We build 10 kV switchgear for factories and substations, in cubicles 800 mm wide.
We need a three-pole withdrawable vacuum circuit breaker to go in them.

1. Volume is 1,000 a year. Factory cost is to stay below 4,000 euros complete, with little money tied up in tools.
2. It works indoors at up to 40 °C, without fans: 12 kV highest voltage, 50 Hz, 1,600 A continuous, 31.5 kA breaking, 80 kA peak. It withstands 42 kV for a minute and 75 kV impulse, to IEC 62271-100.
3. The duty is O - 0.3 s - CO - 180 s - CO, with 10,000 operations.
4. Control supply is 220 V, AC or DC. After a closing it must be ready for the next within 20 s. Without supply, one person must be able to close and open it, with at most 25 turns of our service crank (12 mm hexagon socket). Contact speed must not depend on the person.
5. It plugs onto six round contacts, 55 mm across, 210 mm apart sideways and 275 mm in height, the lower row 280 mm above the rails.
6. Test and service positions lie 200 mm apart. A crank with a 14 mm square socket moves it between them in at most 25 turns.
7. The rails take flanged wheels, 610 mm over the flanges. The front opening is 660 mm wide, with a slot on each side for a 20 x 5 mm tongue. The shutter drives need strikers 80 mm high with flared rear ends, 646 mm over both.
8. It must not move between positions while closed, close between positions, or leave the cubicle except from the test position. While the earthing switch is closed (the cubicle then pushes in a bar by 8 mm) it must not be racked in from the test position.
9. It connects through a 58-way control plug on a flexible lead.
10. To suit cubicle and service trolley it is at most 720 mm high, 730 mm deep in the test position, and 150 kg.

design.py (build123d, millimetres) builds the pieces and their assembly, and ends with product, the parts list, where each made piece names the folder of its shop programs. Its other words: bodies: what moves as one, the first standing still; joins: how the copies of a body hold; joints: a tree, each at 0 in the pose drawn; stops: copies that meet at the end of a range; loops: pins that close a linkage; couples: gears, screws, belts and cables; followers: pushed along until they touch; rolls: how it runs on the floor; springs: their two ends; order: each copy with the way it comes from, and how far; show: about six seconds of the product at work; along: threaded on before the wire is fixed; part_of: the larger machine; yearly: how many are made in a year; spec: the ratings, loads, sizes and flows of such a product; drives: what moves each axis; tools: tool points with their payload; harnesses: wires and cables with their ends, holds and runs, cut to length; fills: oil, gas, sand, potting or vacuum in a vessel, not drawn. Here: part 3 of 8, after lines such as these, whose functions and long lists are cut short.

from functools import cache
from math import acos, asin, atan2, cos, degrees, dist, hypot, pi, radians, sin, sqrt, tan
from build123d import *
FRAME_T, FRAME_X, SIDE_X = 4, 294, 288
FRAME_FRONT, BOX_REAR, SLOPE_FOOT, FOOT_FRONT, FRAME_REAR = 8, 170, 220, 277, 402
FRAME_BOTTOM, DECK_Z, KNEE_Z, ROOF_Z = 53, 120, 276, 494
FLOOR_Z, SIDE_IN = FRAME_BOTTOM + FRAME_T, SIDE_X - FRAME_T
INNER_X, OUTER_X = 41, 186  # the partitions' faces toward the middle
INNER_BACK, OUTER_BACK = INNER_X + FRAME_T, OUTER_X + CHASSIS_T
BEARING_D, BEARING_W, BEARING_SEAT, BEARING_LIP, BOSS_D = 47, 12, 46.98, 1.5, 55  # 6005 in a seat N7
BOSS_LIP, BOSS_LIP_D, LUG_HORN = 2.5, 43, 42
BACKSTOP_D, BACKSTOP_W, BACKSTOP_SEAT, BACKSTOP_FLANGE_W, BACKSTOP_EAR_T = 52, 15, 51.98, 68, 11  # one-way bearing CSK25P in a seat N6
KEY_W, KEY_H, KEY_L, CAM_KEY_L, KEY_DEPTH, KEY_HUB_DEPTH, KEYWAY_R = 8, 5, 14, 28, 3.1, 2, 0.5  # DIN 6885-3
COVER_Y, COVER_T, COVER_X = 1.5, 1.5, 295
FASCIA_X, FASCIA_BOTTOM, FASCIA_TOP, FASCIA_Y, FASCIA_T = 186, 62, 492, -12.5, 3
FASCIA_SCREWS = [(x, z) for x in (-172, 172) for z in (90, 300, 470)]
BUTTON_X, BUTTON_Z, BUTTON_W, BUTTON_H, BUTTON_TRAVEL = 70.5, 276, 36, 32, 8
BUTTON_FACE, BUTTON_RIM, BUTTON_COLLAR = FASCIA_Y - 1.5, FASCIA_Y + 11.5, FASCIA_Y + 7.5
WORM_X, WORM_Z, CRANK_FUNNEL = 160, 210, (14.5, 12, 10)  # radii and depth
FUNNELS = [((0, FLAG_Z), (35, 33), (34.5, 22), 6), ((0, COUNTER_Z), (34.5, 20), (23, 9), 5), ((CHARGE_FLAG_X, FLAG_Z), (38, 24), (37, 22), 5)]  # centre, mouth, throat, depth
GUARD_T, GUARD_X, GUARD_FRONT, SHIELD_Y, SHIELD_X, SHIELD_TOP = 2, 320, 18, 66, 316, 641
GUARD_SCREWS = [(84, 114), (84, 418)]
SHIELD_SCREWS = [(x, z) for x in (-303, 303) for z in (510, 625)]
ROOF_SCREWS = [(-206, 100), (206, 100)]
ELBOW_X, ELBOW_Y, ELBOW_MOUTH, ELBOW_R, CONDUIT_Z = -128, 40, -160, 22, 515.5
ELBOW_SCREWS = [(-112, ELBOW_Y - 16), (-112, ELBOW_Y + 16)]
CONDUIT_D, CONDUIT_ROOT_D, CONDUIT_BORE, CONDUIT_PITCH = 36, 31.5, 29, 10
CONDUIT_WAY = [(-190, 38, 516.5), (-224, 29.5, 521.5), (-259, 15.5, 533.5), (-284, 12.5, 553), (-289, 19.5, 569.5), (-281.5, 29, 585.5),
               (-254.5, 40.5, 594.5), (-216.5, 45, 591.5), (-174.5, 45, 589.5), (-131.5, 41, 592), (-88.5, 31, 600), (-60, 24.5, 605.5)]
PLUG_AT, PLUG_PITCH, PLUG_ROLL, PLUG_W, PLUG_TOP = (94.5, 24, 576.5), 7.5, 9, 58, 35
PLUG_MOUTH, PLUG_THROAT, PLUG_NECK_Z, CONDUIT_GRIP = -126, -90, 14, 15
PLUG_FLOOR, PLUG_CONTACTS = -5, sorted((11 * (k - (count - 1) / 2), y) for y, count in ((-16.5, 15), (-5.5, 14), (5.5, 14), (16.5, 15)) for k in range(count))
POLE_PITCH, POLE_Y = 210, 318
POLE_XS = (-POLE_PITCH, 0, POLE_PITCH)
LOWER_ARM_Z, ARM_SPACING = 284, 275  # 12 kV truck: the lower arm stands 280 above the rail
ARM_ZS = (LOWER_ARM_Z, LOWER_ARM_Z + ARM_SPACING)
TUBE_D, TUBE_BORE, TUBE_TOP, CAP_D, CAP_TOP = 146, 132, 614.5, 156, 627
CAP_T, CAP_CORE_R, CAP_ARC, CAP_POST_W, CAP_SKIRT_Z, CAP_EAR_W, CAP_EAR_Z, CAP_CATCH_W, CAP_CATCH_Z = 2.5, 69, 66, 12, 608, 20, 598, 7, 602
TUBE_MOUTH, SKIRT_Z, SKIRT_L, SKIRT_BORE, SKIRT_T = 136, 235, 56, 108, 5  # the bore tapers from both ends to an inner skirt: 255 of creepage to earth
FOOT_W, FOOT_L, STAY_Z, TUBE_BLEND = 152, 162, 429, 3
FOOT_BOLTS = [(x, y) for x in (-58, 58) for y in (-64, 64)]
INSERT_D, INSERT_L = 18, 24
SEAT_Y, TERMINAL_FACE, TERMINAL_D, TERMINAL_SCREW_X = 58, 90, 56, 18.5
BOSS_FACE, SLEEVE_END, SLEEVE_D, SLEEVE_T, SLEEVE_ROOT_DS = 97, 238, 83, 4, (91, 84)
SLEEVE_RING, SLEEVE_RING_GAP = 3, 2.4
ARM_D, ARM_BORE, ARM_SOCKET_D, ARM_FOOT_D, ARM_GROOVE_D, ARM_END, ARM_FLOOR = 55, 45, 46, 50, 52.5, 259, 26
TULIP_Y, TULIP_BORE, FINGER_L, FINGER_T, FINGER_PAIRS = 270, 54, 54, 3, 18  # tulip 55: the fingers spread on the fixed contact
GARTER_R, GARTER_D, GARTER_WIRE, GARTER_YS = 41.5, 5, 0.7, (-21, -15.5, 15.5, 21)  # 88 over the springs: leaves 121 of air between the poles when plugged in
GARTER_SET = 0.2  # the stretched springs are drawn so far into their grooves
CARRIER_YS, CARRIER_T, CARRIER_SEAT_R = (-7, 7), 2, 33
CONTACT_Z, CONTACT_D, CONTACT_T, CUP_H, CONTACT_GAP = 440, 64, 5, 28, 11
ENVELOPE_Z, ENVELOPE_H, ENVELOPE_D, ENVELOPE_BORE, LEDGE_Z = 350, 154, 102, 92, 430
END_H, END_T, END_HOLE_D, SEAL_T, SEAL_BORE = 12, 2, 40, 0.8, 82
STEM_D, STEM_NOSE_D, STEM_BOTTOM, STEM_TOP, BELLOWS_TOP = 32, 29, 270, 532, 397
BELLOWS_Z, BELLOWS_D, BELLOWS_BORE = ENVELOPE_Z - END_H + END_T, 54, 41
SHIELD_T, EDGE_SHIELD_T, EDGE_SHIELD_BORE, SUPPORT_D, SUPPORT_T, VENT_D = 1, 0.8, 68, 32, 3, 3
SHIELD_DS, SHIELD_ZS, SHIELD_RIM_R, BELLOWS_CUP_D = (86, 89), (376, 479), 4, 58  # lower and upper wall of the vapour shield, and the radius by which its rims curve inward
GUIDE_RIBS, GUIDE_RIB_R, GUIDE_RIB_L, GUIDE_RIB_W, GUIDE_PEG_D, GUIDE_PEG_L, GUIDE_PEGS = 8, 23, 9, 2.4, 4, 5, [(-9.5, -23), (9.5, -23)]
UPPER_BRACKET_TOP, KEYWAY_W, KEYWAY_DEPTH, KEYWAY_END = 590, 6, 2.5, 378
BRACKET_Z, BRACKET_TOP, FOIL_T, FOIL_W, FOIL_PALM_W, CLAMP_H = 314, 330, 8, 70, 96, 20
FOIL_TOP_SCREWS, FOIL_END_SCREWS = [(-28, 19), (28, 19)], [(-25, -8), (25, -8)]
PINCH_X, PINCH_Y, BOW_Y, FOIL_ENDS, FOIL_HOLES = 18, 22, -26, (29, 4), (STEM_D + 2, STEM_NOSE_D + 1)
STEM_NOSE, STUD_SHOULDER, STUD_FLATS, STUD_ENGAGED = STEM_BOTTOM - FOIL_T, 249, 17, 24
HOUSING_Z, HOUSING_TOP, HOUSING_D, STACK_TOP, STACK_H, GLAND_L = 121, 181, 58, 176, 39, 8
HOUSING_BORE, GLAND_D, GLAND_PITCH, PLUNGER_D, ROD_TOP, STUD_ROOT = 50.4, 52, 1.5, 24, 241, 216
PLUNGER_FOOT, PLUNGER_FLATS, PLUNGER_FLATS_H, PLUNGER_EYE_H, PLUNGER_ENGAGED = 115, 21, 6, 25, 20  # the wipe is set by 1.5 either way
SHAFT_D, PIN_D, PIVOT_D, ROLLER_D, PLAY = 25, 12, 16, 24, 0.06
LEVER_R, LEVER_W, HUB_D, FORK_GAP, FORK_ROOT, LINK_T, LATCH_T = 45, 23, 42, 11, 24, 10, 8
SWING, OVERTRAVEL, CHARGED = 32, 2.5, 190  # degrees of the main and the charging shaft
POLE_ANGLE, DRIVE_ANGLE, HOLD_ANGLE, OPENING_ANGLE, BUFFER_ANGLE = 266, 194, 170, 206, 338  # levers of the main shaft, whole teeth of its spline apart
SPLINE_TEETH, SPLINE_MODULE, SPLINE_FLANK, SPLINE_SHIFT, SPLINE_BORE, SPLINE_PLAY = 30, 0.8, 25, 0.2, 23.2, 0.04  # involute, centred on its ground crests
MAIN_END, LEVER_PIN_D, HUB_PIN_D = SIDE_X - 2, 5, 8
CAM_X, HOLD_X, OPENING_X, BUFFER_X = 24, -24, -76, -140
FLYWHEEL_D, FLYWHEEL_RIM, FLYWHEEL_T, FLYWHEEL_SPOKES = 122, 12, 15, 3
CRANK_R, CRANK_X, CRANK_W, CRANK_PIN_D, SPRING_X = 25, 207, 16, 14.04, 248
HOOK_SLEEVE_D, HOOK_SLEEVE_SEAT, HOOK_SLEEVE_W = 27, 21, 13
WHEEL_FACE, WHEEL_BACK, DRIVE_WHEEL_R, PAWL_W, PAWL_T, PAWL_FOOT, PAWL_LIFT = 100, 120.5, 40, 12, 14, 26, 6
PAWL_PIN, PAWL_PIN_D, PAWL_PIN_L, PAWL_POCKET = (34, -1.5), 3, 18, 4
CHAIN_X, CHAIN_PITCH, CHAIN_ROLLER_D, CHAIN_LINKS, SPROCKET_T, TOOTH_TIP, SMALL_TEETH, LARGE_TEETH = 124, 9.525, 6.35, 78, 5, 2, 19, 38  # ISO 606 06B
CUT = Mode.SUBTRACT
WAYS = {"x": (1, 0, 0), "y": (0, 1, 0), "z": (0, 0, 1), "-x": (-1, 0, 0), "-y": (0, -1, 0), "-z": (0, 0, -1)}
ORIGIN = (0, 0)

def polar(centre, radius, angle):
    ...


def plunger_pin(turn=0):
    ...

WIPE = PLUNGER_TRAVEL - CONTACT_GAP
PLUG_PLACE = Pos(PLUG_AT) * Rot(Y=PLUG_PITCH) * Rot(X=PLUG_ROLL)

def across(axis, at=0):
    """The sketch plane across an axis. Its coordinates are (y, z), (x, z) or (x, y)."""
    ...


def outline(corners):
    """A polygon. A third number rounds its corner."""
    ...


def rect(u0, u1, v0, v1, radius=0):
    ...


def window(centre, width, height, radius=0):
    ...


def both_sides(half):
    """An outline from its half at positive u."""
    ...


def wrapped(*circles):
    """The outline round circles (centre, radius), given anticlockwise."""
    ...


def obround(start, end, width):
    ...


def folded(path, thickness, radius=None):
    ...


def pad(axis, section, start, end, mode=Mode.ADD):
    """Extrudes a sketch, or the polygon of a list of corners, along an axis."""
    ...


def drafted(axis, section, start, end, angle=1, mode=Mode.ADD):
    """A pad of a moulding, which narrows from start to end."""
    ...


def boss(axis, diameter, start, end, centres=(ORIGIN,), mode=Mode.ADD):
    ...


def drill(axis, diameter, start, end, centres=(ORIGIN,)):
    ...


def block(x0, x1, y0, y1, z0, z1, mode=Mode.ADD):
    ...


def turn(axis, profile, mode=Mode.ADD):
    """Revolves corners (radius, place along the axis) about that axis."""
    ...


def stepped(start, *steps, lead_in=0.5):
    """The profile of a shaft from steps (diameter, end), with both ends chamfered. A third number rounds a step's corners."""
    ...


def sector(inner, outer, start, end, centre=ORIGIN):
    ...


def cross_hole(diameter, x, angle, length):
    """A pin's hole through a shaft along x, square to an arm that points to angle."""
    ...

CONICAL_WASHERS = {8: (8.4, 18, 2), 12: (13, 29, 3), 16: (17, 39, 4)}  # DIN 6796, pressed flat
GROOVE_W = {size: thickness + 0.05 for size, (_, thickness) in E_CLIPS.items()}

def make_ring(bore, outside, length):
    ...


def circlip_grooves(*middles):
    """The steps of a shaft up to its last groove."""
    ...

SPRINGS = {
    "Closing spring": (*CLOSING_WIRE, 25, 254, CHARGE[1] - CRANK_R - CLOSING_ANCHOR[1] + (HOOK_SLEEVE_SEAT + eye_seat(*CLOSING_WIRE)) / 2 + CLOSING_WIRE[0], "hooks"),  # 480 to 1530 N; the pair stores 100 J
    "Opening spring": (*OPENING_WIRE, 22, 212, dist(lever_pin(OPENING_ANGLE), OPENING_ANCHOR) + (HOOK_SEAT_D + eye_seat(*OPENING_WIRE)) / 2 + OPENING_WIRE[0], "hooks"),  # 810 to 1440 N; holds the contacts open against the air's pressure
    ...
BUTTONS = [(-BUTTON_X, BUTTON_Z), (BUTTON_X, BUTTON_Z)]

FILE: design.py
def make_fascia():
    inside, rim, band = FASCIA_Y + FASCIA_T, 4.5, 449.5
    edge_x, low, high, middle_x, button_xs = FASCIA_X - rim, FASCIA_BOTTOM + rim, FASCIA_TOP - rim, 27, (51.5, 89.5)
    upright = [(edge_x, low, high), (middle_x, low, band), *[(x, low, band) for x in button_xs]]
    level = [*[(z, -edge_x, edge_x) for z in (low, band, high)], (182.5, -edge_x, -button_xs[1]), *[(z, -middle_x, middle_x) for z in (343, 365, 393, 428)]]
    wide, narrow, deep = CRANK_FUNNEL
    with BuildPart() as fascia:
        with BuildSketch(across("y", COVER_Y)):
            add(outline(rect(-FASCIA_X, FASCIA_X, FASCIA_BOTTOM, FASCIA_TOP, 3)))
        extrude(amount=COVER_Y - FASCIA_Y, taper=1)
        fillet(fascia.edges().group_by(Axis.Y)[0], 1.2)
        with BuildSketch(across("y", COVER_Y)):
            add(outline(rect(2.5 - FASCIA_X, FASCIA_X - 2.5, FASCIA_BOTTOM + 2.5, FASCIA_TOP - 2.5, 1.2)))
        extrude(amount=COVER_Y - inside, taper=1, mode=CUT)
        with BuildSketch(across("y", FASCIA_Y)):  # the grooves between the fields
            for x, start, end in upright:
                with Locations((-x, (start + end) / 2), (x, (start + end) / 2)):
                    Rectangle(1.5, end - start + 1.5)
            for z, start, end in level:
                with Locations(((start + end) / 2, z)):
                    Rectangle(end - start, 1.5)
        extrude(amount=-0.8, mode=CUT)
        for centre, mouth, throat, depth in FUNNELS:
            pad("y", window(centre, mouth[0] + 4, mouth[1] + 1), inside, FASCIA_Y + depth)
            loft([across("y", FASCIA_Y) * outline(window(centre, *mouth)), across("y", FASCIA_Y + depth) * outline(window(centre, *throat))], ruled=True, mode=CUT)
        for centre in BUTTONS:
            pad("y", window(centre, BUTTON_W + 5, BUTTON_H + 7), inside, BUTTON_COLLAR)
            loft([across("y", y) * outline(window(centre, BUTTON_W + wider, BUTTON_H + higher)) for y, wider, higher in ((FASCIA_Y, 1.5, 1.5), (BUTTON_COLLAR, 2, 4))],
                 ruled=True, mode=CUT)  # leads the button in as the cover swings home
        with Locations(Plane((WORM_X, FASCIA_Y, WORM_Z), z_dir=WAYS["y"])):
            Cone(wide + 2.5, narrow + 2.5, deep, align=(Align.CENTER, Align.CENTER, Align.MIN))
            Cone(wide, narrow, deep, align=(Align.CENTER, Align.CENTER, Align.MIN), mode=CUT)
        with Locations(*[Plane((x, inside, z), z_dir=WAYS["y"]) for x, z in FASCIA_SCREWS]):
            Cone(3.5, 3.2, COVER_Y - inside, align=(Align.CENTER, Align.CENTER, Align.MIN))
        fillet(fascia.faces().filter_by(Axis.Y).filter_by_position(Axis.Y, inside - 0.1, inside + 0.1).edges(), 0.8)
        with Locations(*[Plane((x, COVER_Y, z), z_dir=WAYS["-y"]) for x, z in FASCIA_SCREWS]):
            Cone(1.15, 1.05, COVER_Y - inside - 1, align=(Align.CENTER, Align.CENTER, Align.MIN), mode=CUT)
    return fascia.part


def make_shield():
    t, foot_x, foot_rear = COVER_T, 270, 114
    with BuildPart() as shield:
        pad("x", folded([(foot_rear, ROOF_Z), (SHIELD_Y, ROOF_Z), (SHIELD_Y, SHIELD_TOP), (107, SHIELD_TOP)], t), -SHIELD_X, SHIELD_X)
        for side in (-1, 1):
            pad("z", [(side * x, y) for x, y in ((foot_x, SHIELD_Y), (foot_x, 90), (foot_x - 24, foot_rear), (SHIELD_X, foot_rear), (SHIELD_X, SHIELD_Y))], ROOF_Z, ROOF_Z + 2 * t, CUT)
        drill("y", 6.6, SHIELD_Y, SHIELD_Y + t, SHIELD_SCREWS)
        drill("z", 6.6, ROOF_Z, ROOF_Z + t, ROOF_SCREWS)
    return shield.part


def make_side_guard(side):
    t, bottom, top, web = GUARD_T, FLOOR_Z + 1, SHIELD_TOP - 1, SHIELD_Y - GUARD_T
    hem_y, wing_bottom, wing_top, flange_top, flange_rear = GUARD_FRONT + 1.5 * t, 81, 634, 484, 98
    with BuildPart() as guard:
        pad("z", folded([(GUARD_X - t, hem_y), (GUARD_X - t, web), (SIDE_X, web), (SIDE_X, flange_rear)], t), bottom, top)
        pad("z", sector(t / 2, 1.5 * t, 180, 360, (GUARD_X - 1.5 * t, hem_y)), wing_bottom, wing_top)
        block(GUARD_X - 3 * t, GUARD_X - 2 * t, hem_y, hem_y + 9, wing_bottom, wing_top)
        for z0, z1 in ((bottom, wing_bottom), (wing_top, top)):
            block(GUARD_X - 2 * t, GUARD_X, GUARD_FRONT, SHIELD_Y, z0, z1, CUT)
        block(SIDE_X, SIDE_X + 2 * t, web, flange_rear, flange_top, top, CUT)
        block(SIDE_X, FRAME_X + 2, web, SHIELD_Y, flange_top, ROOF_Z + 2, CUT)  # passes the roof's edge
        pad("y", [(SIDE_X - 1, ROOF_Z + 2), (FRAME_X, ROOF_Z + 2), (FRAME_X, top), (SIDE_X + 2 * t, top), (SIDE_X - 1, top - 8)], web, SHIELD_Y)
        pad("x", [(78, flange_top), (flange_rear, flange_top), (flange_rear, flange_top - 20)], SIDE_X, SIDE_X + t, CUT)
        pad("y", [(GUARD_X - 13, bottom), (GUARD_X - 2 * t, bottom), (GUARD_X - 2 * t, bottom + 9)], web, SHIELD_Y, CUT)
        drill("x", 6.6, SIDE_X, SIDE_X + t, GUARD_SCREWS)
        drill("y", 6.6, web, SHIELD_Y, SHIELD_SCREWS[2:])
        if side < 0:
            mirror(about=Plane.YZ, mode=Mode.REPLACE)
    return guard.part


def make_plug_lock_bracket():
    """Works the cubicle's lock that keeps the control plug on in the service position."""
    t, x, rear, front, tip, width = GUARD_T, 263, SHIELD_Y - GUARD_T, -18, -27, 26
    bottom, top = ROOF_Z + 2, SHIELD_TOP + 1
    with BuildPart() as bracket:
        pad("z", folded([(x, rear - 15), (x, rear), (GUARD_X - 5, rear)], t), bottom, top - 8)
        pad("y", folded([(x, 516), (x, top), (x + width, top)], t), front, rear - 6)
        pad("x", [(front, 516), (front + 16, 516), (front, 532)], x, x + t, CUT)
        block(x + 3 * t, x + width, front - t, front, top - t, top)
        pad("x", folded([(front - t, top - t), (tip, top - t), (tip, top + 10.5)], t), x, x + width)
        for edge, way in ((x, 1), (x + width, -1)):
            pad("y", [(edge, top + 5.5), (edge, top + 10.5), (edge + 5 * way, top + 10.5)], tip, tip + t, CUT)
        (screw_x, low), upper = SHIELD_SCREWS[2:]
        pad("y", obround((screw_x, low - 7), (screw_x, low), 6.6), rear - t, rear, CUT)
        drill("y", 6.6, rear - t, rear, [upper])
    return bracket.part


# ======================================================================== Control plug

def conduit_socket(mouth, z):
    """The catch drops into the conduit's last groove."""
    catch = mouth + CONDUIT_GRIP - CONDUIT_PITCH
    for diameter, start, end in ((CONDUIT_D + 0.1, mouth, catch - 0.7), (CONDUIT_D - 1.2, catch - 0.7, catch + 1.8), (CONDUIT_D + 0.1, catch + 1.8, mouth + CONDUIT_GRIP)):
        drill("x", diameter, start, end, [(0, z)])


def make_elbow():
    """About the hole in the roof."""
    r, mouth, axis_z = ELBOW_R, ELBOW_MOUTH - ELBOW_X, CONDUIT_Z - ROOF_Z
    with BuildPart() as elbow:
        pad("x", [(-r, 0), (r, 0), (r, axis_z + r, r - 2), (-r, axis_z + r, r - 2)], mouth, r)
        fillet(elbow.faces().sort_by(Axis.X)[-1].edges().filter_by(lambda edge: edge.center().Z > 1), 4)
        pad("y", [(mouth, 0), (r + 1, 0), (r + 1, axis_z + r + 0.5, 22), (mouth, axis_z + r + 0.5)], -r, r, Mode.INTERSECT)
        for x in (mouth + 2, mouth + 19):  # ribs beside the clip
            pad("x", both_sides([(r + 1.5, 0), (r + 1.5, 22), (r - 3, 31)]), x, x + 2)
        for side in (-1, 1):
            block(mouth + 6.5, mouth + 16.5, side * (r - 1.5), side * r, 3, 21, CUT)
            pad("x", [(side * (r - 1.5), 4), (side * (r - 0.8), 4), (side * r, 19), (side * (r - 1.5), 19)], mouth + 7.5, mouth + 15.5)  # the clip's barb
        conduit_socket(mouth, axis_z)
        drill("x", CONDUIT_BORE, mouth, 0, [(0, axis_z)])
        drill("z", CONDUIT_BORE + 1, 0, axis_z + 10)
        drill("z", 4, 0, 10, [(x - ELBOW_X, y - ELBOW_Y) for x, y in ELBOW_SCREWS])
    return elbow.part


def make_conduit():
    start, leaves = [Vector(ELBOW_MOUTH + x, ELBOW_Y, CONDUIT_Z) for x in (CONDUIT_GRIP, -4)]
    enters, end = [(PLUG_PLACE * Pos(PLUG_MOUTH + x, 0, PLUG_NECK_Z)).position for x in (-4, CONDUIT_GRIP)]
    with BuildLine() as way:
        Line(start, leaves)
        Spline(leaves, *CONDUIT_WAY, enters, tangents=[(leaves - start).normalized(), (end - enters).normalized()], tangent_scalars=(1, 1))
        Line(enters, end)
    path = way.wire()
    ribs = round(path.length / CONDUIT_PITCH)
    rib = [(0, CONDUIT_ROOT_D), (0.2, CONDUIT_D - 1), (0.5, CONDUIT_D), (0.8, CONDUIT_D - 1)]

    def tube(stations):
        planes = [Plane(path @ (at / ribs), x_dir=(path % (at / ribs)).cross(Vector(0, 1, 0)), z_dir=path % (at / ribs)) for at, _ in stations]
        return Solid.make_loft([Wire.make_circle(diameter / 2, plane) for plane, (_, diameter) in zip(planes, stations)], ruled=True)

    with BuildPart() as conduit:
        add(tube([*[(k + at, diameter) for k in range(ribs) for at, diameter in rib], (ribs, CONDUIT_ROOT_D)]), clean=False)
        add(tube([(k, CONDUIT_BORE) for k in range(ribs + 1)]), clean=False, mode=CUT)
    return conduit.part

def make_plug_hood():
    """About the lever's pivot; the contacts look down."""
    half, top, bottom, waist, neck = PLUG_W / 2, PLUG_TOP, -39, -11, 23
    with BuildPart() as hood:
        loft([across("z", bottom) * outline(rect(-95, 93, -half, half, 4)), across("z", waist) * outline(rect(-99, 91, -half, half, 4))], ruled=True)
        loft([across("z", waist) * outline(rect(-99, 90, 0.8 - half, half - 0.8, 4)), across("z", top) * outline(rect(-103, 89, 0.8 - half, half - 0.8, 4))], ruled=True)
        pad("x", [(-neck, top), (-neck, PLUG_NECK_Z - 22, 21), (neck, PLUG_NECK_Z - 22, 21), (neck, top)], PLUG_MOUTH, -95)
        pad("y", [(-88, top), (-88, 28), (-28, 28), (-24, 25), (10, 25), (14, 28), (80, 28), (80, top)], -half, half)  # the lid's skirt
        for side in (-1, 1):
            block(PLUG_MOUTH + 3, PLUG_MOUTH + 20, side * (neck - 1), side * (neck + 2), 10, top)
            block(PLUG_MOUTH + 6, PLUG_MOUTH + 17, side * (neck - 1), side * (neck + 2), 13, top - 4, CUT)  # the conduit's clip
            pad("x", [(side * (neck - 1), 15), (side * (neck + 1.5), 15), (side * neck, top - 5), (side * (neck - 1), top - 5)], PLUG_MOUTH + 7, PLUG_MOUTH + 16)
        pad("y", [(-96, waist), (-91, waist), (-95, top - 3), (-100, top - 3)], -half, half)  # corner ribs
        boss("y", 15.8, -half - 5, half + 5)
        for side in (-1, 1):
            drill("y", 7, side * (half + 3), side * (half + 5))
        pad("z", rect(-92, 88, 2.5 - half, half - 2.5, 2), bottom, waist - 8, CUT)
        drill("x", 28, -100, -90, [(0, bottom - 5)])
        pad("y", rect(-6, 4, bottom - 5, -23, 4), -half, half, CUT)  # for the socket's pegs
        drill("z", 4, waist - 8, waist + 2, PLUG_CONTACTS)
        conduit_socket(PLUG_MOUTH, PLUG_NECK_Z)
        drill("x", CONDUIT_BORE, PLUG_MOUTH, PLUG_THROAT, [(0, PLUG_NECK_Z)])
        block(-94, 85, 4 - half, half - 4, PLUG_FLOOR, top - 3, CUT)
    return hood.part


def make_plug_lever():
    inner, outer, crown = PLUG_W / 2 + 0.3, PLUG_W / 2 + 4, 54
    with BuildPart() as lever:
        with BuildSketch(across("y", outer)):
            with BuildLine():
                Polyline((-25, 9), (41, 33), (47, crown), (84, crown), (85, 42))
                ThreePointArc((85, 42), (82, 33), (75, 27))
                Line((75, 27), (37, -3))
                ThreePointArc((37, -3), (32, -10), (30, -19))
                ThreePointArc((30, -19), (3, -56), (-33, -32))
                Line((-33, -32), (-31, -29))
                ThreePointArc((-31, -29), (-19, -35), (-3, -36))
                ThreePointArc((-3, -36), (4, -29), (-4, -23))
                ThreePointArc((-4, -23), (-14, -23), (-23, -20))
                ThreePointArc((-23, -20), (-35, -6), (-25, 9))
            make_face()
        extrude(amount=2 * outer)
        pad("x", folded([(-outer, -60), (-outer, crown), (outer, crown), (outer, -60)], outer - inner, 10), -40, 90, Mode.INTERSECT)
        block(70, 74, -8, 8, PLUG_TOP, crown - 2)  # the catch on the lid
        pad("z", rect(62, 84, -9, 9, 2), crown - 1, crown + 1.5)
        drill("y", 16, -outer, outer)
    return lever.part


# ======================================================================== Poles
# About the pole's axis, at their height in the product; pieces of an arm about the arm's axis, y.

INSERT_PROFILE = [(0, 0), (INSERT_D / 2, 0), (INSERT_D / 2, 10), (INSERT_D / 2 - 1.5, 10), (INSERT_D / 2 - 1.5, 15), (INSERT_D / 2, 15), (INSERT_D / 2, INSERT_L, 3), (0, INSERT_L)]
INSERT_PLACES = [*[Pos(x, y, DECK_Z) for x, y in FOOT_BOLTS], Pos(0, BOX_REAR - POLE_Y, STAY_Z) * Rot(X=-90)]
TERMINAL_WAIST = [(TERMINAL_D / 2 - depth, y) for depth, y in ((0, 64), (1.5, 69), (1.5, 73), (0, 78))]  # keys it into the resin
TERMINAL_PROFILE = [(0, SEAT_Y), (TERMINAL_D / 2, SEAT_Y), *TERMINAL_WAIST, (TERMINAL_D / 2, TERMINAL_FACE), (0, TERMINAL_FACE)]
TERMINAL_SCREW_SEAT, ARM_SHOULDER = TERMINAL_FACE - 10, BOSS_FACE + SLEEVE_T + SLEEVE_RING_GAP
HOUSING_PROFILE = [(0, HOUSING_Z), (HOUSING_D / 2, HOUSING_Z), (HOUSING_D / 2, 156), (HOUSING_D / 2 - 1.5, 156), (HOUSING_D / 2 - 1.5, 166), (HOUSING_D / 2, 166),
                   (HOUSING_D / 2, HOUSING_TOP, 5), (0, HOUSING_TOP)]
STUD_ANCHOR = [(0, STUD_ROOT), (10, STUD_ROOT, 4), (10, STUD_ROOT + 7), (7.5, STUD_ROOT + 12), (7.5, STUD_ROOT + 17), (10, STUD_ROOT + 22)]


@cache
def make_solid(axis, profile):
    """The room that an insert takes in the resin."""
    with BuildPart() as room:
        turn(axis, list(profile))
    return room.part


@cache
def make_pole_tube():
    r, foot_z, eaves_z, shoulder_z, pad_y = TUBE_D / 2, DECK_Z + 5, 152, 166, TUBE_D / 2 + 1
    stay_y = BOX_REAR - POLE_Y
    insert, terminal = make_solid("z", tuple(INSERT_PROFILE)), make_solid("y", tuple(TERMINAL_PROFILE))

    def belly(half, rear):
        return outline([(-half, 0), (half, 0), (half, rear, 58), (-half, rear, 58)])

    with BuildPart() as shed:
        pad("z", belly(72, 84), -3, 3)
        fillet(shed.edges().filter_by(Plane.XY).filter_by(lambda edge: edge.center().Y > 1), 2.6)
    with BuildPart() as groove:
        block(-FOOT_W, FOOT_W, FOOT_L / 2 - 16, FOOT_L, -1.5, 1.5)
        pad("z", window(ORIGIN, FOOT_W - 4, FOOT_L - 5, 11), -2, 2, CUT)
    with BuildPart() as core:  # with a flat for the brackets
        bore, inner, outer, root, hem = TUBE_BORE / 2, SKIRT_BORE / 2, SKIRT_BORE / 2 + SKIRT_T, SKIRT_Z - SKIRT_T - 1, SKIRT_Z - SKIRT_L
        turn("z", [(0, DECK_Z), (TUBE_MOUTH / 2, DECK_Z), (bore, root, 2.5), (outer + 0.8, root, 2.5), (outer, hem, 1.5), (inner + 0.8, hem, 1.5), (inner, SKIRT_Z),
                   (bore, SKIRT_Z, 2.5), (TUBE_MOUTH / 2, TUBE_TOP), (0, TUBE_TOP)])
        block(-r, r, SEAT_Y, r, SKIRT_Z, ARM_ZS[1] + 35, CUT)
    with BuildPart() as back:
        pad("y", rect(-45, 45, 229, 605, 8), 40, pad_y)
        fillet(back.faces().sort_by(Axis.Y)[-1].edges(), TUBE_BLEND)
    with BuildPart() as stay:
        pad("x", [(-r, STAY_Z - 35), (-r, STAY_Z + 35), (stay_y, STAY_Z + 15, 3), (stay_y, STAY_Z - 15, 3)], -15, 15)
        fillet(stay.edges().filter_by(Plane.YZ).filter_by(lambda edge: edge.center().Y < -r - 1), TUBE_BLEND - 1)
    with BuildPart() as tube:
        pad("z", window(ORIGIN, FOOT_W, FOOT_L, 12), foot_z, shoulder_z)
        turn("z", [(0, foot_z), (110, foot_z), (110, eaves_z), (r - 3, shoulder_z), (0, shoulder_z)], Mode.INTERSECT)
        with Locations(*[(0, 0, foot_z + 6.5 + 7.5 * k) for k in range(3)]):
            add(groove.part, mode=CUT)
        boss("z", 28, DECK_Z, foot_z, FOOT_BOLTS)
        turn("z", [(0, foot_z), (r, foot_z), (r, TUBE_TOP, 1), (0, TUBE_TOP)])
        loft([across("z", z) * belly(half, rear) for z, half, rear in ((eaves_z, 69, 77), (286, 69, 77), (289, 66.5, 74), (296, 66.5, 74), (300, 63, 70))], ruled=True)  # two ledges
        with Locations(*[(0, 0, 171 + 15 * k) for k in range(5)]):
            add(shed.part)
        add(back.part)
        pad("z", rect(-18, 18, -r - 3, -r + 8, 3), eaves_z, CAP_SKIRT_Z - 1)
        add(stay.part)
        pad("y", both_sides([(r + 0.9, CAP_CATCH_Z), (r + 0.9, CAP_CATCH_Z + 2), (r - 0.5, CAP_CATCH_Z + 7)]), -CAP_CATCH_W / 2, CAP_CATCH_W / 2)
        pad("z", rect(-r - 0.6, r + 0.6, -1, 1), eaves_z, CAP_EAR_Z - 1)
        for z, root in zip(ARM_ZS, SLEEVE_ROOT_DS):
            collar = (root + 1) / 2
            with Locations((0, 0, z)):
                add(make_solid("y", ((0, 45), (collar + TUBE_BLEND, 45), (collar + TUBE_BLEND, pad_y - 1.5, 2), (collar, pad_y + 1.5, 2 * TUBE_BLEND), (collar, pad_y + 7, 1.2), (0, pad_y + 7))))
            boss("y", root - 2, pad_y, BOSS_FACE, [(0, z)])
            drill("y", TERMINAL_D, TERMINAL_FACE, BOSS_FACE, [(0, z)])
        add(core.part, mode=CUT)
        with Locations(*[(0, 0, z) for z in ARM_ZS]):
            add(terminal, mode=CUT)
        with Locations(*INSERT_PLACES):
            add(insert, mode=CUT)
    return tube.part


@cache
def make_pole_insert():
    with BuildPart() as insert:
        turn("z", INSERT_PROFILE)
        drill("z", 10, 0, 16)
    return insert.part


@cache
def make_terminal():
    screws = [(-TERMINAL_SCREW_X, 0), (TERMINAL_SCREW_X, 0)]
    with BuildPart() as terminal:
        turn("y", TERMINAL_PROFILE)
        drill("y", 17, SEAT_Y, TERMINAL_FACE)
        drill("y", 9, SEAT_Y, TERMINAL_FACE, screws)
        drill("y", 14, TERMINAL_SCREW_SEAT, TERMINAL_FACE, screws)
    return terminal.part


@cache
def make_pole_cap():
    """The lid stands on two arcs of a ring and two posts, and warm air leaves between them. Two ears snap over the tube's catches."""
    r, rim, under, ring_top = TUBE_D / 2 + 0.1, CAP_D / 2, CAP_TOP - CAP_T, TUBE_TOP + CAP_T
    with BuildPart() as ears:
        turn("z", [(r + 0.2, CAP_EAR_Z), (r + CAP_T + 0.2, CAP_EAR_Z), (r + CAP_T + 0.2, TUBE_TOP + 1), (r, TUBE_TOP + 1)])
        pad("x", both_sides([(CAP_EAR_W / 2 - 0.5, CAP_EAR_Z, 3), (CAP_EAR_W / 2, ring_top)]), -rim, rim, Mode.INTERSECT)
    with BuildPart() as cap:
        turn("z", [(0, under), (CAP_CORE_R - 0.25, under), (rim, under + 0.4), (rim, CAP_TOP, 1), (0, CAP_TOP)])
        turn("z", [(CAP_CORE_R + 0.05, TUBE_TOP), (rim - CAP_T, TUBE_TOP, 1), (rim - CAP_T + 0.15, CAP_SKIRT_Z), (rim, CAP_SKIRT_Z), (rim, ring_top - 0.4, 1), (CAP_CORE_R, ring_top)])
        for middle in (90, 270):
            drafted("z", sector(CAP_CORE_R - 0.4, CAP_CORE_R + 1.3, middle - CAP_ARC / 2, middle + CAP_ARC / 2), under + 1, TUBE_TOP)
        add(ears.part)
        for side, middle in ((-1, 180), (1, 0)):
            wedge = outline([(side * x, way * (CAP_POST_W / 2 - lean)) for x, way, lean in ((r - 8, -1, 0), (r, -1, 0.5), (r, 1, 0.5), (r - 8, 1, 0))])
            drafted("z", sector(CAP_CORE_R - 0.4, CAP_CORE_R + 1.3, middle - CAP_ARC / 2, middle + CAP_ARC / 2) & wedge, under + 1, TUBE_TOP)
            drafted("x", rect(-CAP_CATCH_W / 2 - 0.6, CAP_CATCH_W / 2 + 0.6, CAP_CATCH_Z - 0.15, CAP_CATCH_Z + 9, 0.5), side * (rim + 0.5), side * (r - 1), mode=CUT)
    return cap.part


def terminal_holes(z, depth):
    drill("y", 16, SEAT_Y - depth, SEAT_Y, [(0, z)])
    drill("y", 8, SEAT_Y - 23, SEAT_Y, [(-TERMINAL_SCREW_X, z), (TERMINAL_SCREW_X, z)])


# Extruded sections. The upper bracket's fins (y, tip) stand in the air that rises through the tube
UPPER_FINS = [(-24, 46), (-12, 50), (0, 50), (12, 50), (24, 50), (36, 44)]
UPPER_SECTION = both_sides([*[corner for y, tip in UPPER_FINS for corner in ((28, y - 2.5, 2.5), (tip, y - 2, 1.5), (tip, y + 2, 1.5), (28, y + 2.5, 2.5))][1:], (28, SEAT_Y, 2)])
LOWER_SECTION = [(-34, BRACKET_Z, 3), (33, BRACKET_Z, 3), (33, LOWER_ARM_Z - 30, 4), (SEAT_Y, LOWER_ARM_Z - 30, 2), (SEAT_Y, BRACKET_TOP, 6), (-34, BRACKET_TOP, 3)]
BRACKET_BEVEL = 5  # clears the tube's bore


@cache
def make_upper_bracket():
    with BuildPart() as bracket:
        pad("z", UPPER_SECTION, STEM_TOP, UPPER_BRACKET_TOP)
        drill("z", 17, STEM_TOP, UPPER_BRACKET_TOP)
        terminal_holes(ARM_ZS[1], 36)
    return bracket.part


@cache
def make_lower_bracket():
    half = FOIL_W / 2
    with BuildPart() as bracket:
        pad("x", LOWER_SECTION, -half, half)
        pad("z", both_sides([(half, -SEAT_Y), (half, SEAT_Y - BRACKET_BEVEL), (half - BRACKET_BEVEL, SEAT_Y)]), DECK_Z, BRACKET_TOP, Mode.INTERSECT)
        drill("z", END_HOLE_D, BRACKET_Z, BRACKET_TOP)
        drill("z", 8, BRACKET_Z, BRACKET_TOP, FOIL_TOP_SCREWS)
        drill("z", GUIDE_PEG_D + 0.2, BRACKET_TOP - GUIDE_PEG_L - 1, BRACKET_TOP, GUIDE_PEGS)
        terminal_holes(LOWER_ARM_Z, 28)
    return bracket.part


@cache
def make_envelope():
    inner, outer, top, ledge = ENVELOPE_BORE / 2, ENVELOPE_D / 2, ENVELOPE_Z + ENVELOPE_H, SHIELD_DS[0] / 2 + 0.05
    with BuildPart() as envelope:
        turn("z", [(inner, ENVELOPE_Z), (outer - 1, ENVELOPE_Z), (outer, ENVELOPE_Z + 1), (outer, top - 1), (outer - 1, top), (inner, top),
                   (inner, LEDGE_Z), (ledge + 1, LEDGE_Z), (ledge, LEDGE_Z - 1), (ledge, LEDGE_Z - 6), (inner, LEDGE_Z - 11)])
    return envelope.part


@cache
def make_seal_ring():
    """Its edge is brazed to the envelope's end, z = 0; its thin wall gives as the steel plate shrinks more than the ceramic."""
    outside, top = (ENVELOPE_D + ENVELOPE_BORE) / 4 + SEAL_T / 2, END_H - END_T
    with BuildPart() as ring:
        turn("z", folded([(SEAL_BORE / 2, top), (outside, top), (outside, 0)], SEAL_T, 1.5))
    return ring.part


@cache
def make_end_plate():
    return make_ring(END_HOLE_D, ENVELOPE_BORE, END_T)


@cache
def make_edge_shield():
    """Hangs from the seal ring's flange; z = 0 is the envelope's end."""
    top = END_H - END_T - SEAL_T
    with BuildPart() as shield:
        turn("z", folded([(EDGE_SHIELD_BORE / 2, -10), (40, -10), (40, top), (45, top)], EDGE_SHIELD_T))
    return shield.part


def shield_wall():
    """The vapour shield's outside, from the upper rim over its step to the lower rim."""
    (bottom, top), (lower, upper), seat = SHIELD_ZS, [d / 2 for d in SHIELD_DS], LEDGE_Z - 1.05
    return [(upper, top), (upper, seat + upper - lower), (lower, seat), (lower, bottom)]


@cache
def make_vapour_shield():
    """Hides all the ceramic from the arc, and stands 10 or more from live metal on both sides of the gap. Its step rests on the envelope's ledge."""
    wall = shield_wall()
    with BuildPart() as shield:
        turn("z", folded(wall, SHIELD_T))
        for start, (r, z) in ((0, wall[0]), (-90, wall[-1])):
            revolve(Plane.XZ * sector(SHIELD_RIM_R - SHIELD_T, SHIELD_RIM_R, start, start + 90, (r - SHIELD_RIM_R, z)), Axis.Z)
    return shield.part


def make_bellows():
    return make_ring(BELLOWS_BORE, BELLOWS_D, BELLOWS_TOP - BELLOWS_Z)


@cache
def make_bellows_cup():
    with BuildPart() as cup:
        turn("z", folded([(STEM_D / 2, BELLOWS_TOP + SHIELD_T), (BELLOWS_CUP_D / 2, BELLOWS_TOP + SHIELD_T), (BELLOWS_CUP_D / 2, BELLOWS_TOP - 22)], SHIELD_T))
    return cup.part


CUP_BASE, CUP_SPIGOT_D = 8, 24
CUP_REACH = CONTACT_T + CUP_H
CUP_WALL, CUP_SLOTS, CUP_SLOT_AT, CUP_SLOT_SLANT, CUP_SLOT_W = 9, 6, (14, 0, 13.4), 25, 1.5  # a slot's place is the middle of its floor


@cache
def make_fixed_stem():
    cup, plate = CONTACT_Z + CUP_REACH, ENVELOPE_Z + ENVELOPE_H + END_H
    with BuildPart() as stem:
        turn("z", stepped(cup - CUP_BASE, (CUP_SPIGOT_D, cup), (STEM_D, plate - 4), (END_HOLE_D, plate), (54, STEM_TOP)))
        drill("z", 16, STEM_TOP - 36, STEM_TOP)
    return stem.part


@cache
def make_moving_stem():
    cup = CONTACT_Z - CUP_REACH
    with BuildPart() as stem:
        turn("z", stepped(STEM_NOSE, (STEM_NOSE_D, STEM_BOTTOM), (STEM_D, BELLOWS_TOP + SHIELD_T), (38, cup), (CUP_SPIGOT_D, cup + CUP_BASE)))
        drill("z", 12, STEM_NOSE, STEM_NOSE + STUD_ENGAGED + 8)
        pad("y", obround((0, STEM_NOSE), (0, KEYWAY_END), KEYWAY_W), -STEM_D, KEYWAY_DEPTH - STEM_D / 2, CUT)  # the guide's key keeps the bellows from twisting
    return stem.part


@cache
def make_contact_cup():
    """z = 0 is the contact plane. The slanted slots overlap, so that all the current runs round the wall: an axial field of about 4.5 mT a kA."""
    r, inside = CONTACT_D / 2, CONTACT_D / 2 - CUP_WALL
    with BuildPart() as cup:
        turn("z", [(inside, CONTACT_T), (r, CONTACT_T), (r, CUP_REACH, 3), (CUP_SPIGOT_D / 2, CUP_REACH), (CUP_SPIGOT_D / 2, CUP_REACH - CUP_BASE), (inside, CUP_REACH - CUP_BASE)])
        with Locations(*[Rot(Z=k * 360 / CUP_SLOTS) * Pos(CUP_SLOT_AT) * Rot(X=CUP_SLOT_SLANT) for k in range(CUP_SLOTS)]):
            Box(r, 2 * CONTACT_D, CUP_SLOT_W, align=(Align.MIN, Align.CENTER, Align.CENTER), mode=CUT)
    return cup.part


@cache
def make_contact_support():
    """Takes the contact force past the slotted wall; stainless steel carries little of the current. The hole vents it in the furnace."""
    height = CUP_H - CUP_BASE
    with BuildPart() as support:
        turn("z", rect(SUPPORT_D / 2 - SUPPORT_T, SUPPORT_D / 2, 0, height))
        drill("x", VENT_D, 0, SUPPORT_D, [(0, height / 2)])
    return support.part


@cache
def make_contact_disc(stock=0):
    """Its slits go on from the cup's slots, and keep eddy currents from weakening the field. With stock: the pressed blank."""
    r, run = CONTACT_D / 2, (CUP_SLOT_AT[2] - CONTACT_T) / tan(radians(CUP_SLOT_SLANT))
    with BuildPart() as disc:
        turn("z", [(0, -stock), (r, -stock, 0 if stock else 2), (r, CONTACT_T), (0, CONTACT_T)])
        with PolarLocations(SUPPORT_D / 2 + 1, CUP_SLOTS, -degrees(asin(run / (r - CUP_WALL / 2)))):
            Box(r, 2, 4 * CONTACT_T, align=(Align.MIN, Align.CENTER, Align.CENTER), mode=CUT)
    return disc.part


@cache
def make_stem_guide():
    """Its flange is pegged to the lower bracket. The interrupter stands on its ribs, which lead the stem's torque into the key ring, past the bellows."""
    bottom, flange_top, top = BRACKET_Z + 8, BRACKET_TOP + 3, ENVELOPE_Z + 6
    bore, outside, rim = STEM_D / 2 + 0.1, END_HOLE_D / 2 - 0.05, 28
    with BuildPart() as guide:
        turn("z", [(bore + 0.35, bottom), (outside - 0.1, bottom), (outside, BRACKET_TOP), (rim, BRACKET_TOP), (rim, flange_top), (outside, flange_top, 1), (outside - 0.25, top), (bore, top)])
        with BuildSketch(across("z", flange_top)):
            with PolarLocations(GUIDE_RIB_R, GUIDE_RIBS):
                Rectangle(GUIDE_RIB_L, GUIDE_RIB_W)
        extrude(amount=ENVELOPE_Z - END_H - flange_top, taper=1)
        drafted("z", both_sides([(KEYWAY_W / 2 + 0.3, -STEM_D / 2 - 1.3), (KEYWAY_W / 2 - 0.7, KEYWAY_DEPTH - 0.3 - STEM_D / 2)]), top, bottom, 0.6)  # the key
        with Locations(*[(*peg, BRACKET_TOP) for peg in GUIDE_PEGS]):
            Cone(GUIDE_PEG_D / 2 - 0.1, GUIDE_PEG_D / 2, GUIDE_PEG_L, align=(Align.CENTER, Align.CENTER, Align.MAX))
    return guide.part


@cache
def make_key_ring():
    """Brazed under the lower end plate; its notches take the stem guide's ribs."""
    with BuildPart() as ring:
        with BuildSketch():
            Circle(GUIDE_RIB_R + GUIDE_RIB_L)
            Circle(GUIDE_RIB_R, mode=CUT)
            with PolarLocations(GUIDE_RIB_R, GUIDE_RIBS):
                Rectangle(GUIDE_RIB_L + 0.8, GUIDE_RIB_W + 0.1, mode=CUT)
        extrude(amount=END_T)
    return ring.part


@cache
def make_stem_clamp():
    """A through bolt between two conical washers keeps it tight as the copper warms and settles."""
    top, ear = STEM_BOTTOM + CLAMP_H, PINCH_Y + CONICAL_WASHERS[8][1] / 2
    with BuildPart() as clamp:
        pad("z", both_sides([(34, -22, 4), (34, 3, 4), (PINCH_X, 8, 6.2), (PINCH_X, ear, 1), (7, ear - 2.5, 6.2)]), STEM_BOTTOM, top)  # the ears clear the arm screw's tip
        drill("z", STEM_D, STEM_BOTTOM, top)
        block(-1, 1, 0, ear, STEM_BOTTOM, top, CUT)
        drill("z", 8, STEM_BOTTOM, top, FOIL_END_SCREWS)
        drill("x", 9, -PINCH_X, PINCH_X, [(PINCH_Y, STEM_BOTTOM + CLAMP_H / 2)])
    return clamp.part


@cache
def make_flexible_link():
    """Eighty copper foils of 0.1, welded solid at both ends. The upper palm is wider, to keep its section beside the stem."""
    bottom, half, palm = STEM_BOTTOM - FOIL_T, FOIL_W / 2, FOIL_PALM_W / 2
    radius = (BRACKET_Z - bottom) / 2
    with BuildPart() as link:
        pad("x", sector(radius - FOIL_T, radius, 90, 270, (BOW_Y, bottom + radius)), -half, half)
        pad("z", both_sides([(half, BOW_Y), (palm, -10, 10), (palm, FOIL_ENDS[0], 10)]), BRACKET_Z - FOIL_T, BRACKET_Z)
        block(-half, half, BOW_Y, FOIL_ENDS[1], bottom, STEM_BOTTOM)
        for top, hole, screws in zip((BRACKET_Z, STEM_BOTTOM), FOIL_HOLES, (FOIL_TOP_SCREWS, FOIL_END_SCREWS)):
            drill("z", hole, top - FOIL_T, top)
            drill("z", 9, top - FOIL_T, top, screws)
    return link.part


@cache
def make_insulating_rod():
    core, shed, skirt = 18, 42, HOUSING_D / 2 + 7
    sheds = [corner for z in (198, 210, 222, 234) for corner in ((core, z - 4), (shed, z - 2, 1.5), (shed, z + 2, 1.5), (core, z + 4))]
    with BuildPart() as rod:
        turn("z", [(0, 136), (skirt, 136, 2), (skirt, HOUSING_TOP + 6, 6), (core, HOUSING_TOP + 9), *sheds, (core, ROD_TOP, 2), (0, ROD_TOP)])
        turn("z", HOUSING_PROFILE, CUT)
        turn("z", [*STUD_ANCHOR, (10, ROD_TOP), (0, ROD_TOP)], CUT)
    return rod.part


@cache
def make_rod_stud():
    """Screwed into the stem on the bench, and held by its flats while a nut locks it on a conical washer."""
    shoulder, tip = STUD_SHOULDER, STEM_NOSE + STUD_ENGAGED
    with BuildPart() as stud:
        turn("z", [*STUD_ANCHOR, (10, shoulder), (4.7, shoulder), (4.7, shoulder + 2), (6, shoulder + 3), (6, tip - 1), (5, tip), (0, tip)])
        for side in (-1, 1):
            block(side * STUD_FLATS / 2, side * 11, -11, 11, ROD_TOP, shoulder, CUT)
    return stud.part


@cache
def make_spring_housing():
    with BuildPart() as housing:
        turn("z", HOUSING_PROFILE)
        drill("z", HOUSING_BORE, HOUSING_Z, STACK_TOP)
        drill("z", GLAND_D, HOUSING_Z, HOUSING_Z + GLAND_L + 3)
    return housing.part


@cache
def make_spring_nut():
    """M52 x 1.5; it keeps the disc springs preloaded."""
    with BuildPart() as nut:
        turn("z", stepped(HOUSING_Z - 3, (HOUSING_D, HOUSING_Z), (GLAND_D - 2.3, HOUSING_Z + 2.5), (GLAND_D, HOUSING_Z + GLAND_L)))
        drill("z", PLUNGER_D, HOUSING_Z - 3, HOUSING_Z + GLAND_L)
        drill("z", 4, HOUSING_Z - 3, HOUSING_Z + 2, [(-19, 0), (19, 0)])
    return nut.part


@cache
def make_plunger():
    """Turned on its eye by the flats, under the deck of the open breaker, it sets the pole's wipe; a nut locks it."""
    r = PLUNGER_D / 2
    with BuildPart() as plunger:
        turn("z", stepped(PLUNGER_FOOT, (PLUNGER_D - PLAY, HOUSING_Z + GLAND_L + WIPE), (50.2, STACK_TOP - STACK_H), (25, STACK_TOP - 3)))
        drill("z", 12, PLUNGER_FOOT, PLUNGER_FOOT + PLUNGER_ENGAGED + 8)
        for side in (-1, 1):
            block(side * PLUNGER_FLATS / 2, side * r, -r, r, PLUNGER_FOOT, PLUNGER_FOOT + PLUNGER_FLATS_H, CUT)
    return plunger.part


EYE_SHOULDER, EYE_TIP = plunger_pin()[1] + PLUNGER_EYE_H / 2 - 1, PLUNGER_FOOT + PLUNGER_ENGAGED


@cache
def make_plunger_eye():
    r, eye_z, shoulder, bottom = PLUNGER_D / 2, plunger_pin()[1], EYE_SHOULDER, EYE_SHOULDER - PLUNGER_EYE_H
    with BuildPart() as eye:
        turn("z", [(0, bottom), (r - 1, bottom), (r, bottom + 1), (r, shoulder), (4.7, shoulder, 0.6), (4.7, shoulder + 2), (6, shoulder + 3), (6, EYE_TIP - 1), (5, EYE_TIP), (0, EYE_TIP)])
        for side in (-1, 1):
            block(side * LINK_T / 2, side * r, -r, r, bottom, shoulder, CUT)
        pad("x", obround((-0.6, eye_z), (0.3, eye_z), PIN_D), -r, r, CUT)
    return eye.part


@cache
def make_contact_arm():
    """Drawn tube, with a bored socket for the foot's braze."""
    r, seat, socket, floor = ARM_D / 2, TULIP_Y - FINGER_L / 2 + 9, ARM_SOCKET_D / 2, TERMINAL_FACE + ARM_FLOOR + 0.5
    with BuildPart() as arm:
        turn("y", [(socket + 0.5, ARM_SHOULDER), (r, ARM_SHOULDER), (r, seat - 3.5), (ARM_GROOVE_D / 2, seat - 2), (ARM_GROOVE_D / 2, seat + 2), (r, seat + 3.5),
                   (r, ARM_END - 1.5), (r - 1.5, ARM_END), (ARM_BORE / 2, ARM_END), (ARM_BORE / 2, floor + 0.5), (socket, floor), (socket, ARM_SHOULDER + 0.5)])
    return arm.part


@cache
def make_arm_foot():
    """Brazed into the arm's tube."""
    with BuildPart() as foot:
        turn("y", stepped(TERMINAL_FACE, (ARM_FOOT_D, ARM_SHOULDER), (ARM_SOCKET_D - 0.1, TERMINAL_FACE + ARM_FLOOR)))
        drill("y", 17, TERMINAL_FACE, TERMINAL_FACE + ARM_FLOOR)
    return foot.part


@cache
def make_arm_sleeve(root_d):
    """An O-ring under the arm's shoulder holds its flange on the tube's boss, so that the screw clamps copper on copper alone."""
    r, root, t, waist = SLEEVE_D / 2, root_d / 2, SLEEVE_T, BOSS_FACE + 70
    with BuildPart() as sleeve:
        turn("y", [(ARM_FOOT_D / 2 + 0.1, BOSS_FACE), (root, BOSS_FACE, 2), (r, waist), (r - 0.5, SLEEVE_END, 1.2), (r - t + 0.5, SLEEVE_END, 1.2),
                   (r - t - 0.5, BOSS_FACE + t, 2), (ARM_FOOT_D / 2 + 0.1, BOSS_FACE + t)])
    return sleeve.part


@cache
def make_tulip_finger():
    """About the tulip's centre, standing at the top."""
    end, bore, groove = FINGER_L / 2, TULIP_BORE / 2, ARM_GROOVE_D / 2
    back = [(end, bore + 7, 2), (end, GARTER_R - 0.5, 2), (12, GARTER_R - 0.5), (10, GARTER_R - 2)]
    with BuildPart() as finger:
        pad("x", [(7 - end, groove, 2), (11 - end, groove, 2), (-11, bore + 4), (9, bore + 4), (end - 16.5, bore, 1.5), (end - 7, bore, 2), *both_sides(back)], -FINGER_T / 2, FINGER_T / 2)
        drill("x", GARTER_D, -FINGER_T, FINGER_T, [(y, GARTER_R + GARTER_SET) for y in GARTER_YS])
        for y in CARRIER_YS:
            block(-FINGER_T, FINGER_T, y - CARRIER_T / 2 - 0.2, y + CARRIER_T / 2 + 0.2, bore, CARRIER_SEAT_R, CUT)
    return finger.part


@cache
def make_tulip_carrier():
    with BuildPart() as carrier:
        with BuildSketch(across("y", CARRIER_T / 2)):
            Circle(39.5)
            Circle(29, mode=CUT)
            with PolarLocations(CARRIER_SEAT_R, FINGER_PAIRS, 90):
                Rectangle(10, 2 * FINGER_T + 0.4, align=(Align.MIN, Align.CENTER), mode=CUT)
        extrude(amount=CARRIER_T)
    return carrier.part


@cache
def make_garter_spring():
    with BuildPart() as spring:
        with BuildSketch():
            with Locations((GARTER_R, 0)):
                Circle(GARTER_D / 2)
                Circle(GARTER_D / 2 - GARTER_WIRE, mode=CUT)
        revolve(axis=Axis.Y, revolution_arc=359.5)
    return spring.part


# ======================================================================== Mechanism
# All of it is behind the cover. Levers are drawn about their shaft, x, with the arm toward +y.

MAIN_LEVERS = [*[(x, POLE_ANGLE) for x in POLE_XS], (CAM_X, DRIVE_ANGLE), (HOLD_X, HOLD_ANGLE), (OPENING_X, OPENING_ANGLE), (BUFFER_X, BUFFER_ANGLE)]
ROLLER_ANGLE = 180 - CHARGED  # the holding roller's lever on the charging shaft
PIN_SHOULDER, PIN_GROOVE, PIN_HEAD_D, PIN_HEAD_T = -LEVER_W / 2, LEVER_W / 2 + 0.3, 16, 2.5
LUG_X = LEVER_W / 2 + 3.5
ROCKER_HUB, DRIVE_HUB = (3.2 - LUG_X, LUG_X - 3.2), (0.3 - INNER_X - CAM_X, INNER_X - 0.3 - CAM_X)
CAM_PIN_X, WHEEL_PIN_X, SPROCKET_END = CAM_X - 16, WHEEL_FACE + 10, CHAIN_X + 22
MAIN_CLIP_XS = [side * x for x in (INNER_BACK + BOSS_LIP + BEARING_W + 0.9, SIDE_IN - BOSS_LIP - BEARING_W - 0.7, SIDE_IN - BOSS_LIP + 0.7) for side in (-1, 1)]
SPROCKET_CLIP_X, FLYWHEEL_X = SPROCKET_END + 0.85, SPROCKET_END + 1.5
CHARGE_CLIP_XS = [-OUTER_BACK - BACKSTOP_W - 0.9, OUTER_BACK + BEARING_W + 0.9, FLYWHEEL_X + FLYWHEEL_T + 0.9]
KEYS = [(-OUTER_BACK - BACKSTOP_W / 2, KEY_L), (CAM_X + LINK_T / 2 - 1 - CAM_KEY_L / 2, CAM_KEY_L), (FLYWHEEL_X + FLYWHEEL_T / 2, KEY_L)]  # middle and length: backstop, cam, flywheel
FLAG_CAM_SCREWS = [polar(ORIGIN, 19.5, angle) for angle in (135, 225)]
HOOK_SLEEVE_X = SPRING_X - HOOK_SLEEVE_W / 2

PAWL_FLOOR, PAWL_SPRING_FOOT = WHEEL_BACK - PAWL_T - 0.1, PAWL_FOOT + PAWL_POCKET - SPRINGS["Pawl spring"][4]


def spline_gaps(floor, play=0):
    """The gaps of the main shaft's spline, down to that radius; a tooth points to +y."""
    pitch, flank = SPLINE_MODULE * SPLINE_TEETH / 2, radians(SPLINE_FLANK)
    width = SPLINE_MODULE * (pi / 2 - 2 * SPLINE_SHIFT * tan(flank)) - play

    def half(r):
        pressure = acos(pitch * cos(flank) / r)
        return degrees(width / 2 / pitch + tan(pressure) - pressure - tan(flank) + flank)

    rim = SHAFT_D / 2 + 0.05
    flanks = [[polar(ORIGIN, r, side * half(r)) for r in (floor, (floor + rim) / 2, rim)] for side in (-1, 1)]
    with BuildSketch() as gap:
        with BuildLine():
            for points in flanks:
                ThreePointArc(*points)
            for end in (0, -1):
                Line(*[points[end] for points in flanks])
        make_face()
    with BuildSketch() as gaps:
        with PolarLocations(0, SPLINE_TEETH, 180 / SPLINE_TEETH):
            add(gap.sketch)
    return gaps.sketch


def make_main_shaft(splined=True, stock=0):
    """Splined from end to end. The cross pins only keep the levers in their places. With stock: before the crests are ground."""
    steps = [(diameter + 2 * stock * (diameter == SHAFT_D), end) for diameter, end in (*circlip_grooves(*MAIN_CLIP_XS), (SHAFT_D, MAIN_END))]
    with BuildPart() as shaft:
        turn("x", stepped(-MAIN_END, *steps, lead_in=0.5 + stock))
        if splined:
            pad("x", spline_gaps(SPLINE_MODULE * (SPLINE_TEETH / 2 + SPLINE_SHIFT - 1.25)), -MAIN_END, MAIN_END, CUT)
        for x, angle in MAIN_LEVERS:
            cross_hole(LEVER_PIN_D, x, angle - POLE_ANGLE, HUB_D)
    return shaft.part


@cache
def make_lever_casting():
    with BuildPart() as lever:
        pad("x", wrapped((ORIGIN, HUB_D / 2), ((LEVER_R, 0), 11)), -LEVER_W / 2, LEVER_W / 2)
        pad("z", rect(-FORK_GAP / 2, FORK_GAP / 2, FORK_ROOT, 2 * LEVER_R, 2), -HUB_D, HUB_D, CUT)
        drill("x", SPLINE_BORE - 1.5, -LEVER_W, LEVER_W)
    return lever.part


def make_bored_lever(bore, pin):
    with BuildPart() as lever:
        add(make_lever_casting())
        drill("x", bore, -LEVER_W, LEVER_W)
        drill("x", PIN_D, -LEVER_W, LEVER_W, [(LEVER_R, 0)])
        cross_hole(pin, 0, 0, 2 * HUB_D)
    return lever.part


def splined_bore():
    with BuildSketch() as bore:
        Circle(SHAFT_D / 2)
        add(spline_gaps(SPLINE_BORE / 2, SPLINE_PLAY), mode=CUT)
    return bore.sketch


@cache
def make_shaft_lever():
    with BuildPart() as lever:
        add(make_bored_lever(SPLINE_BORE - 0.5, LEVER_PIN_D))
        pad("x", splined_bore(), -LEVER_W, LEVER_W, CUT)
    return lever.part


def clipped_end(diameter, groove_at, clip):
    """The last steps of a pin that an E-clip keeps."""
    return (diameter - PLAY, groove_at), (clip, groove_at + GROOVE_W[clip]), (diameter - PLAY, groove_at + GROOVE_W[clip] + 2)
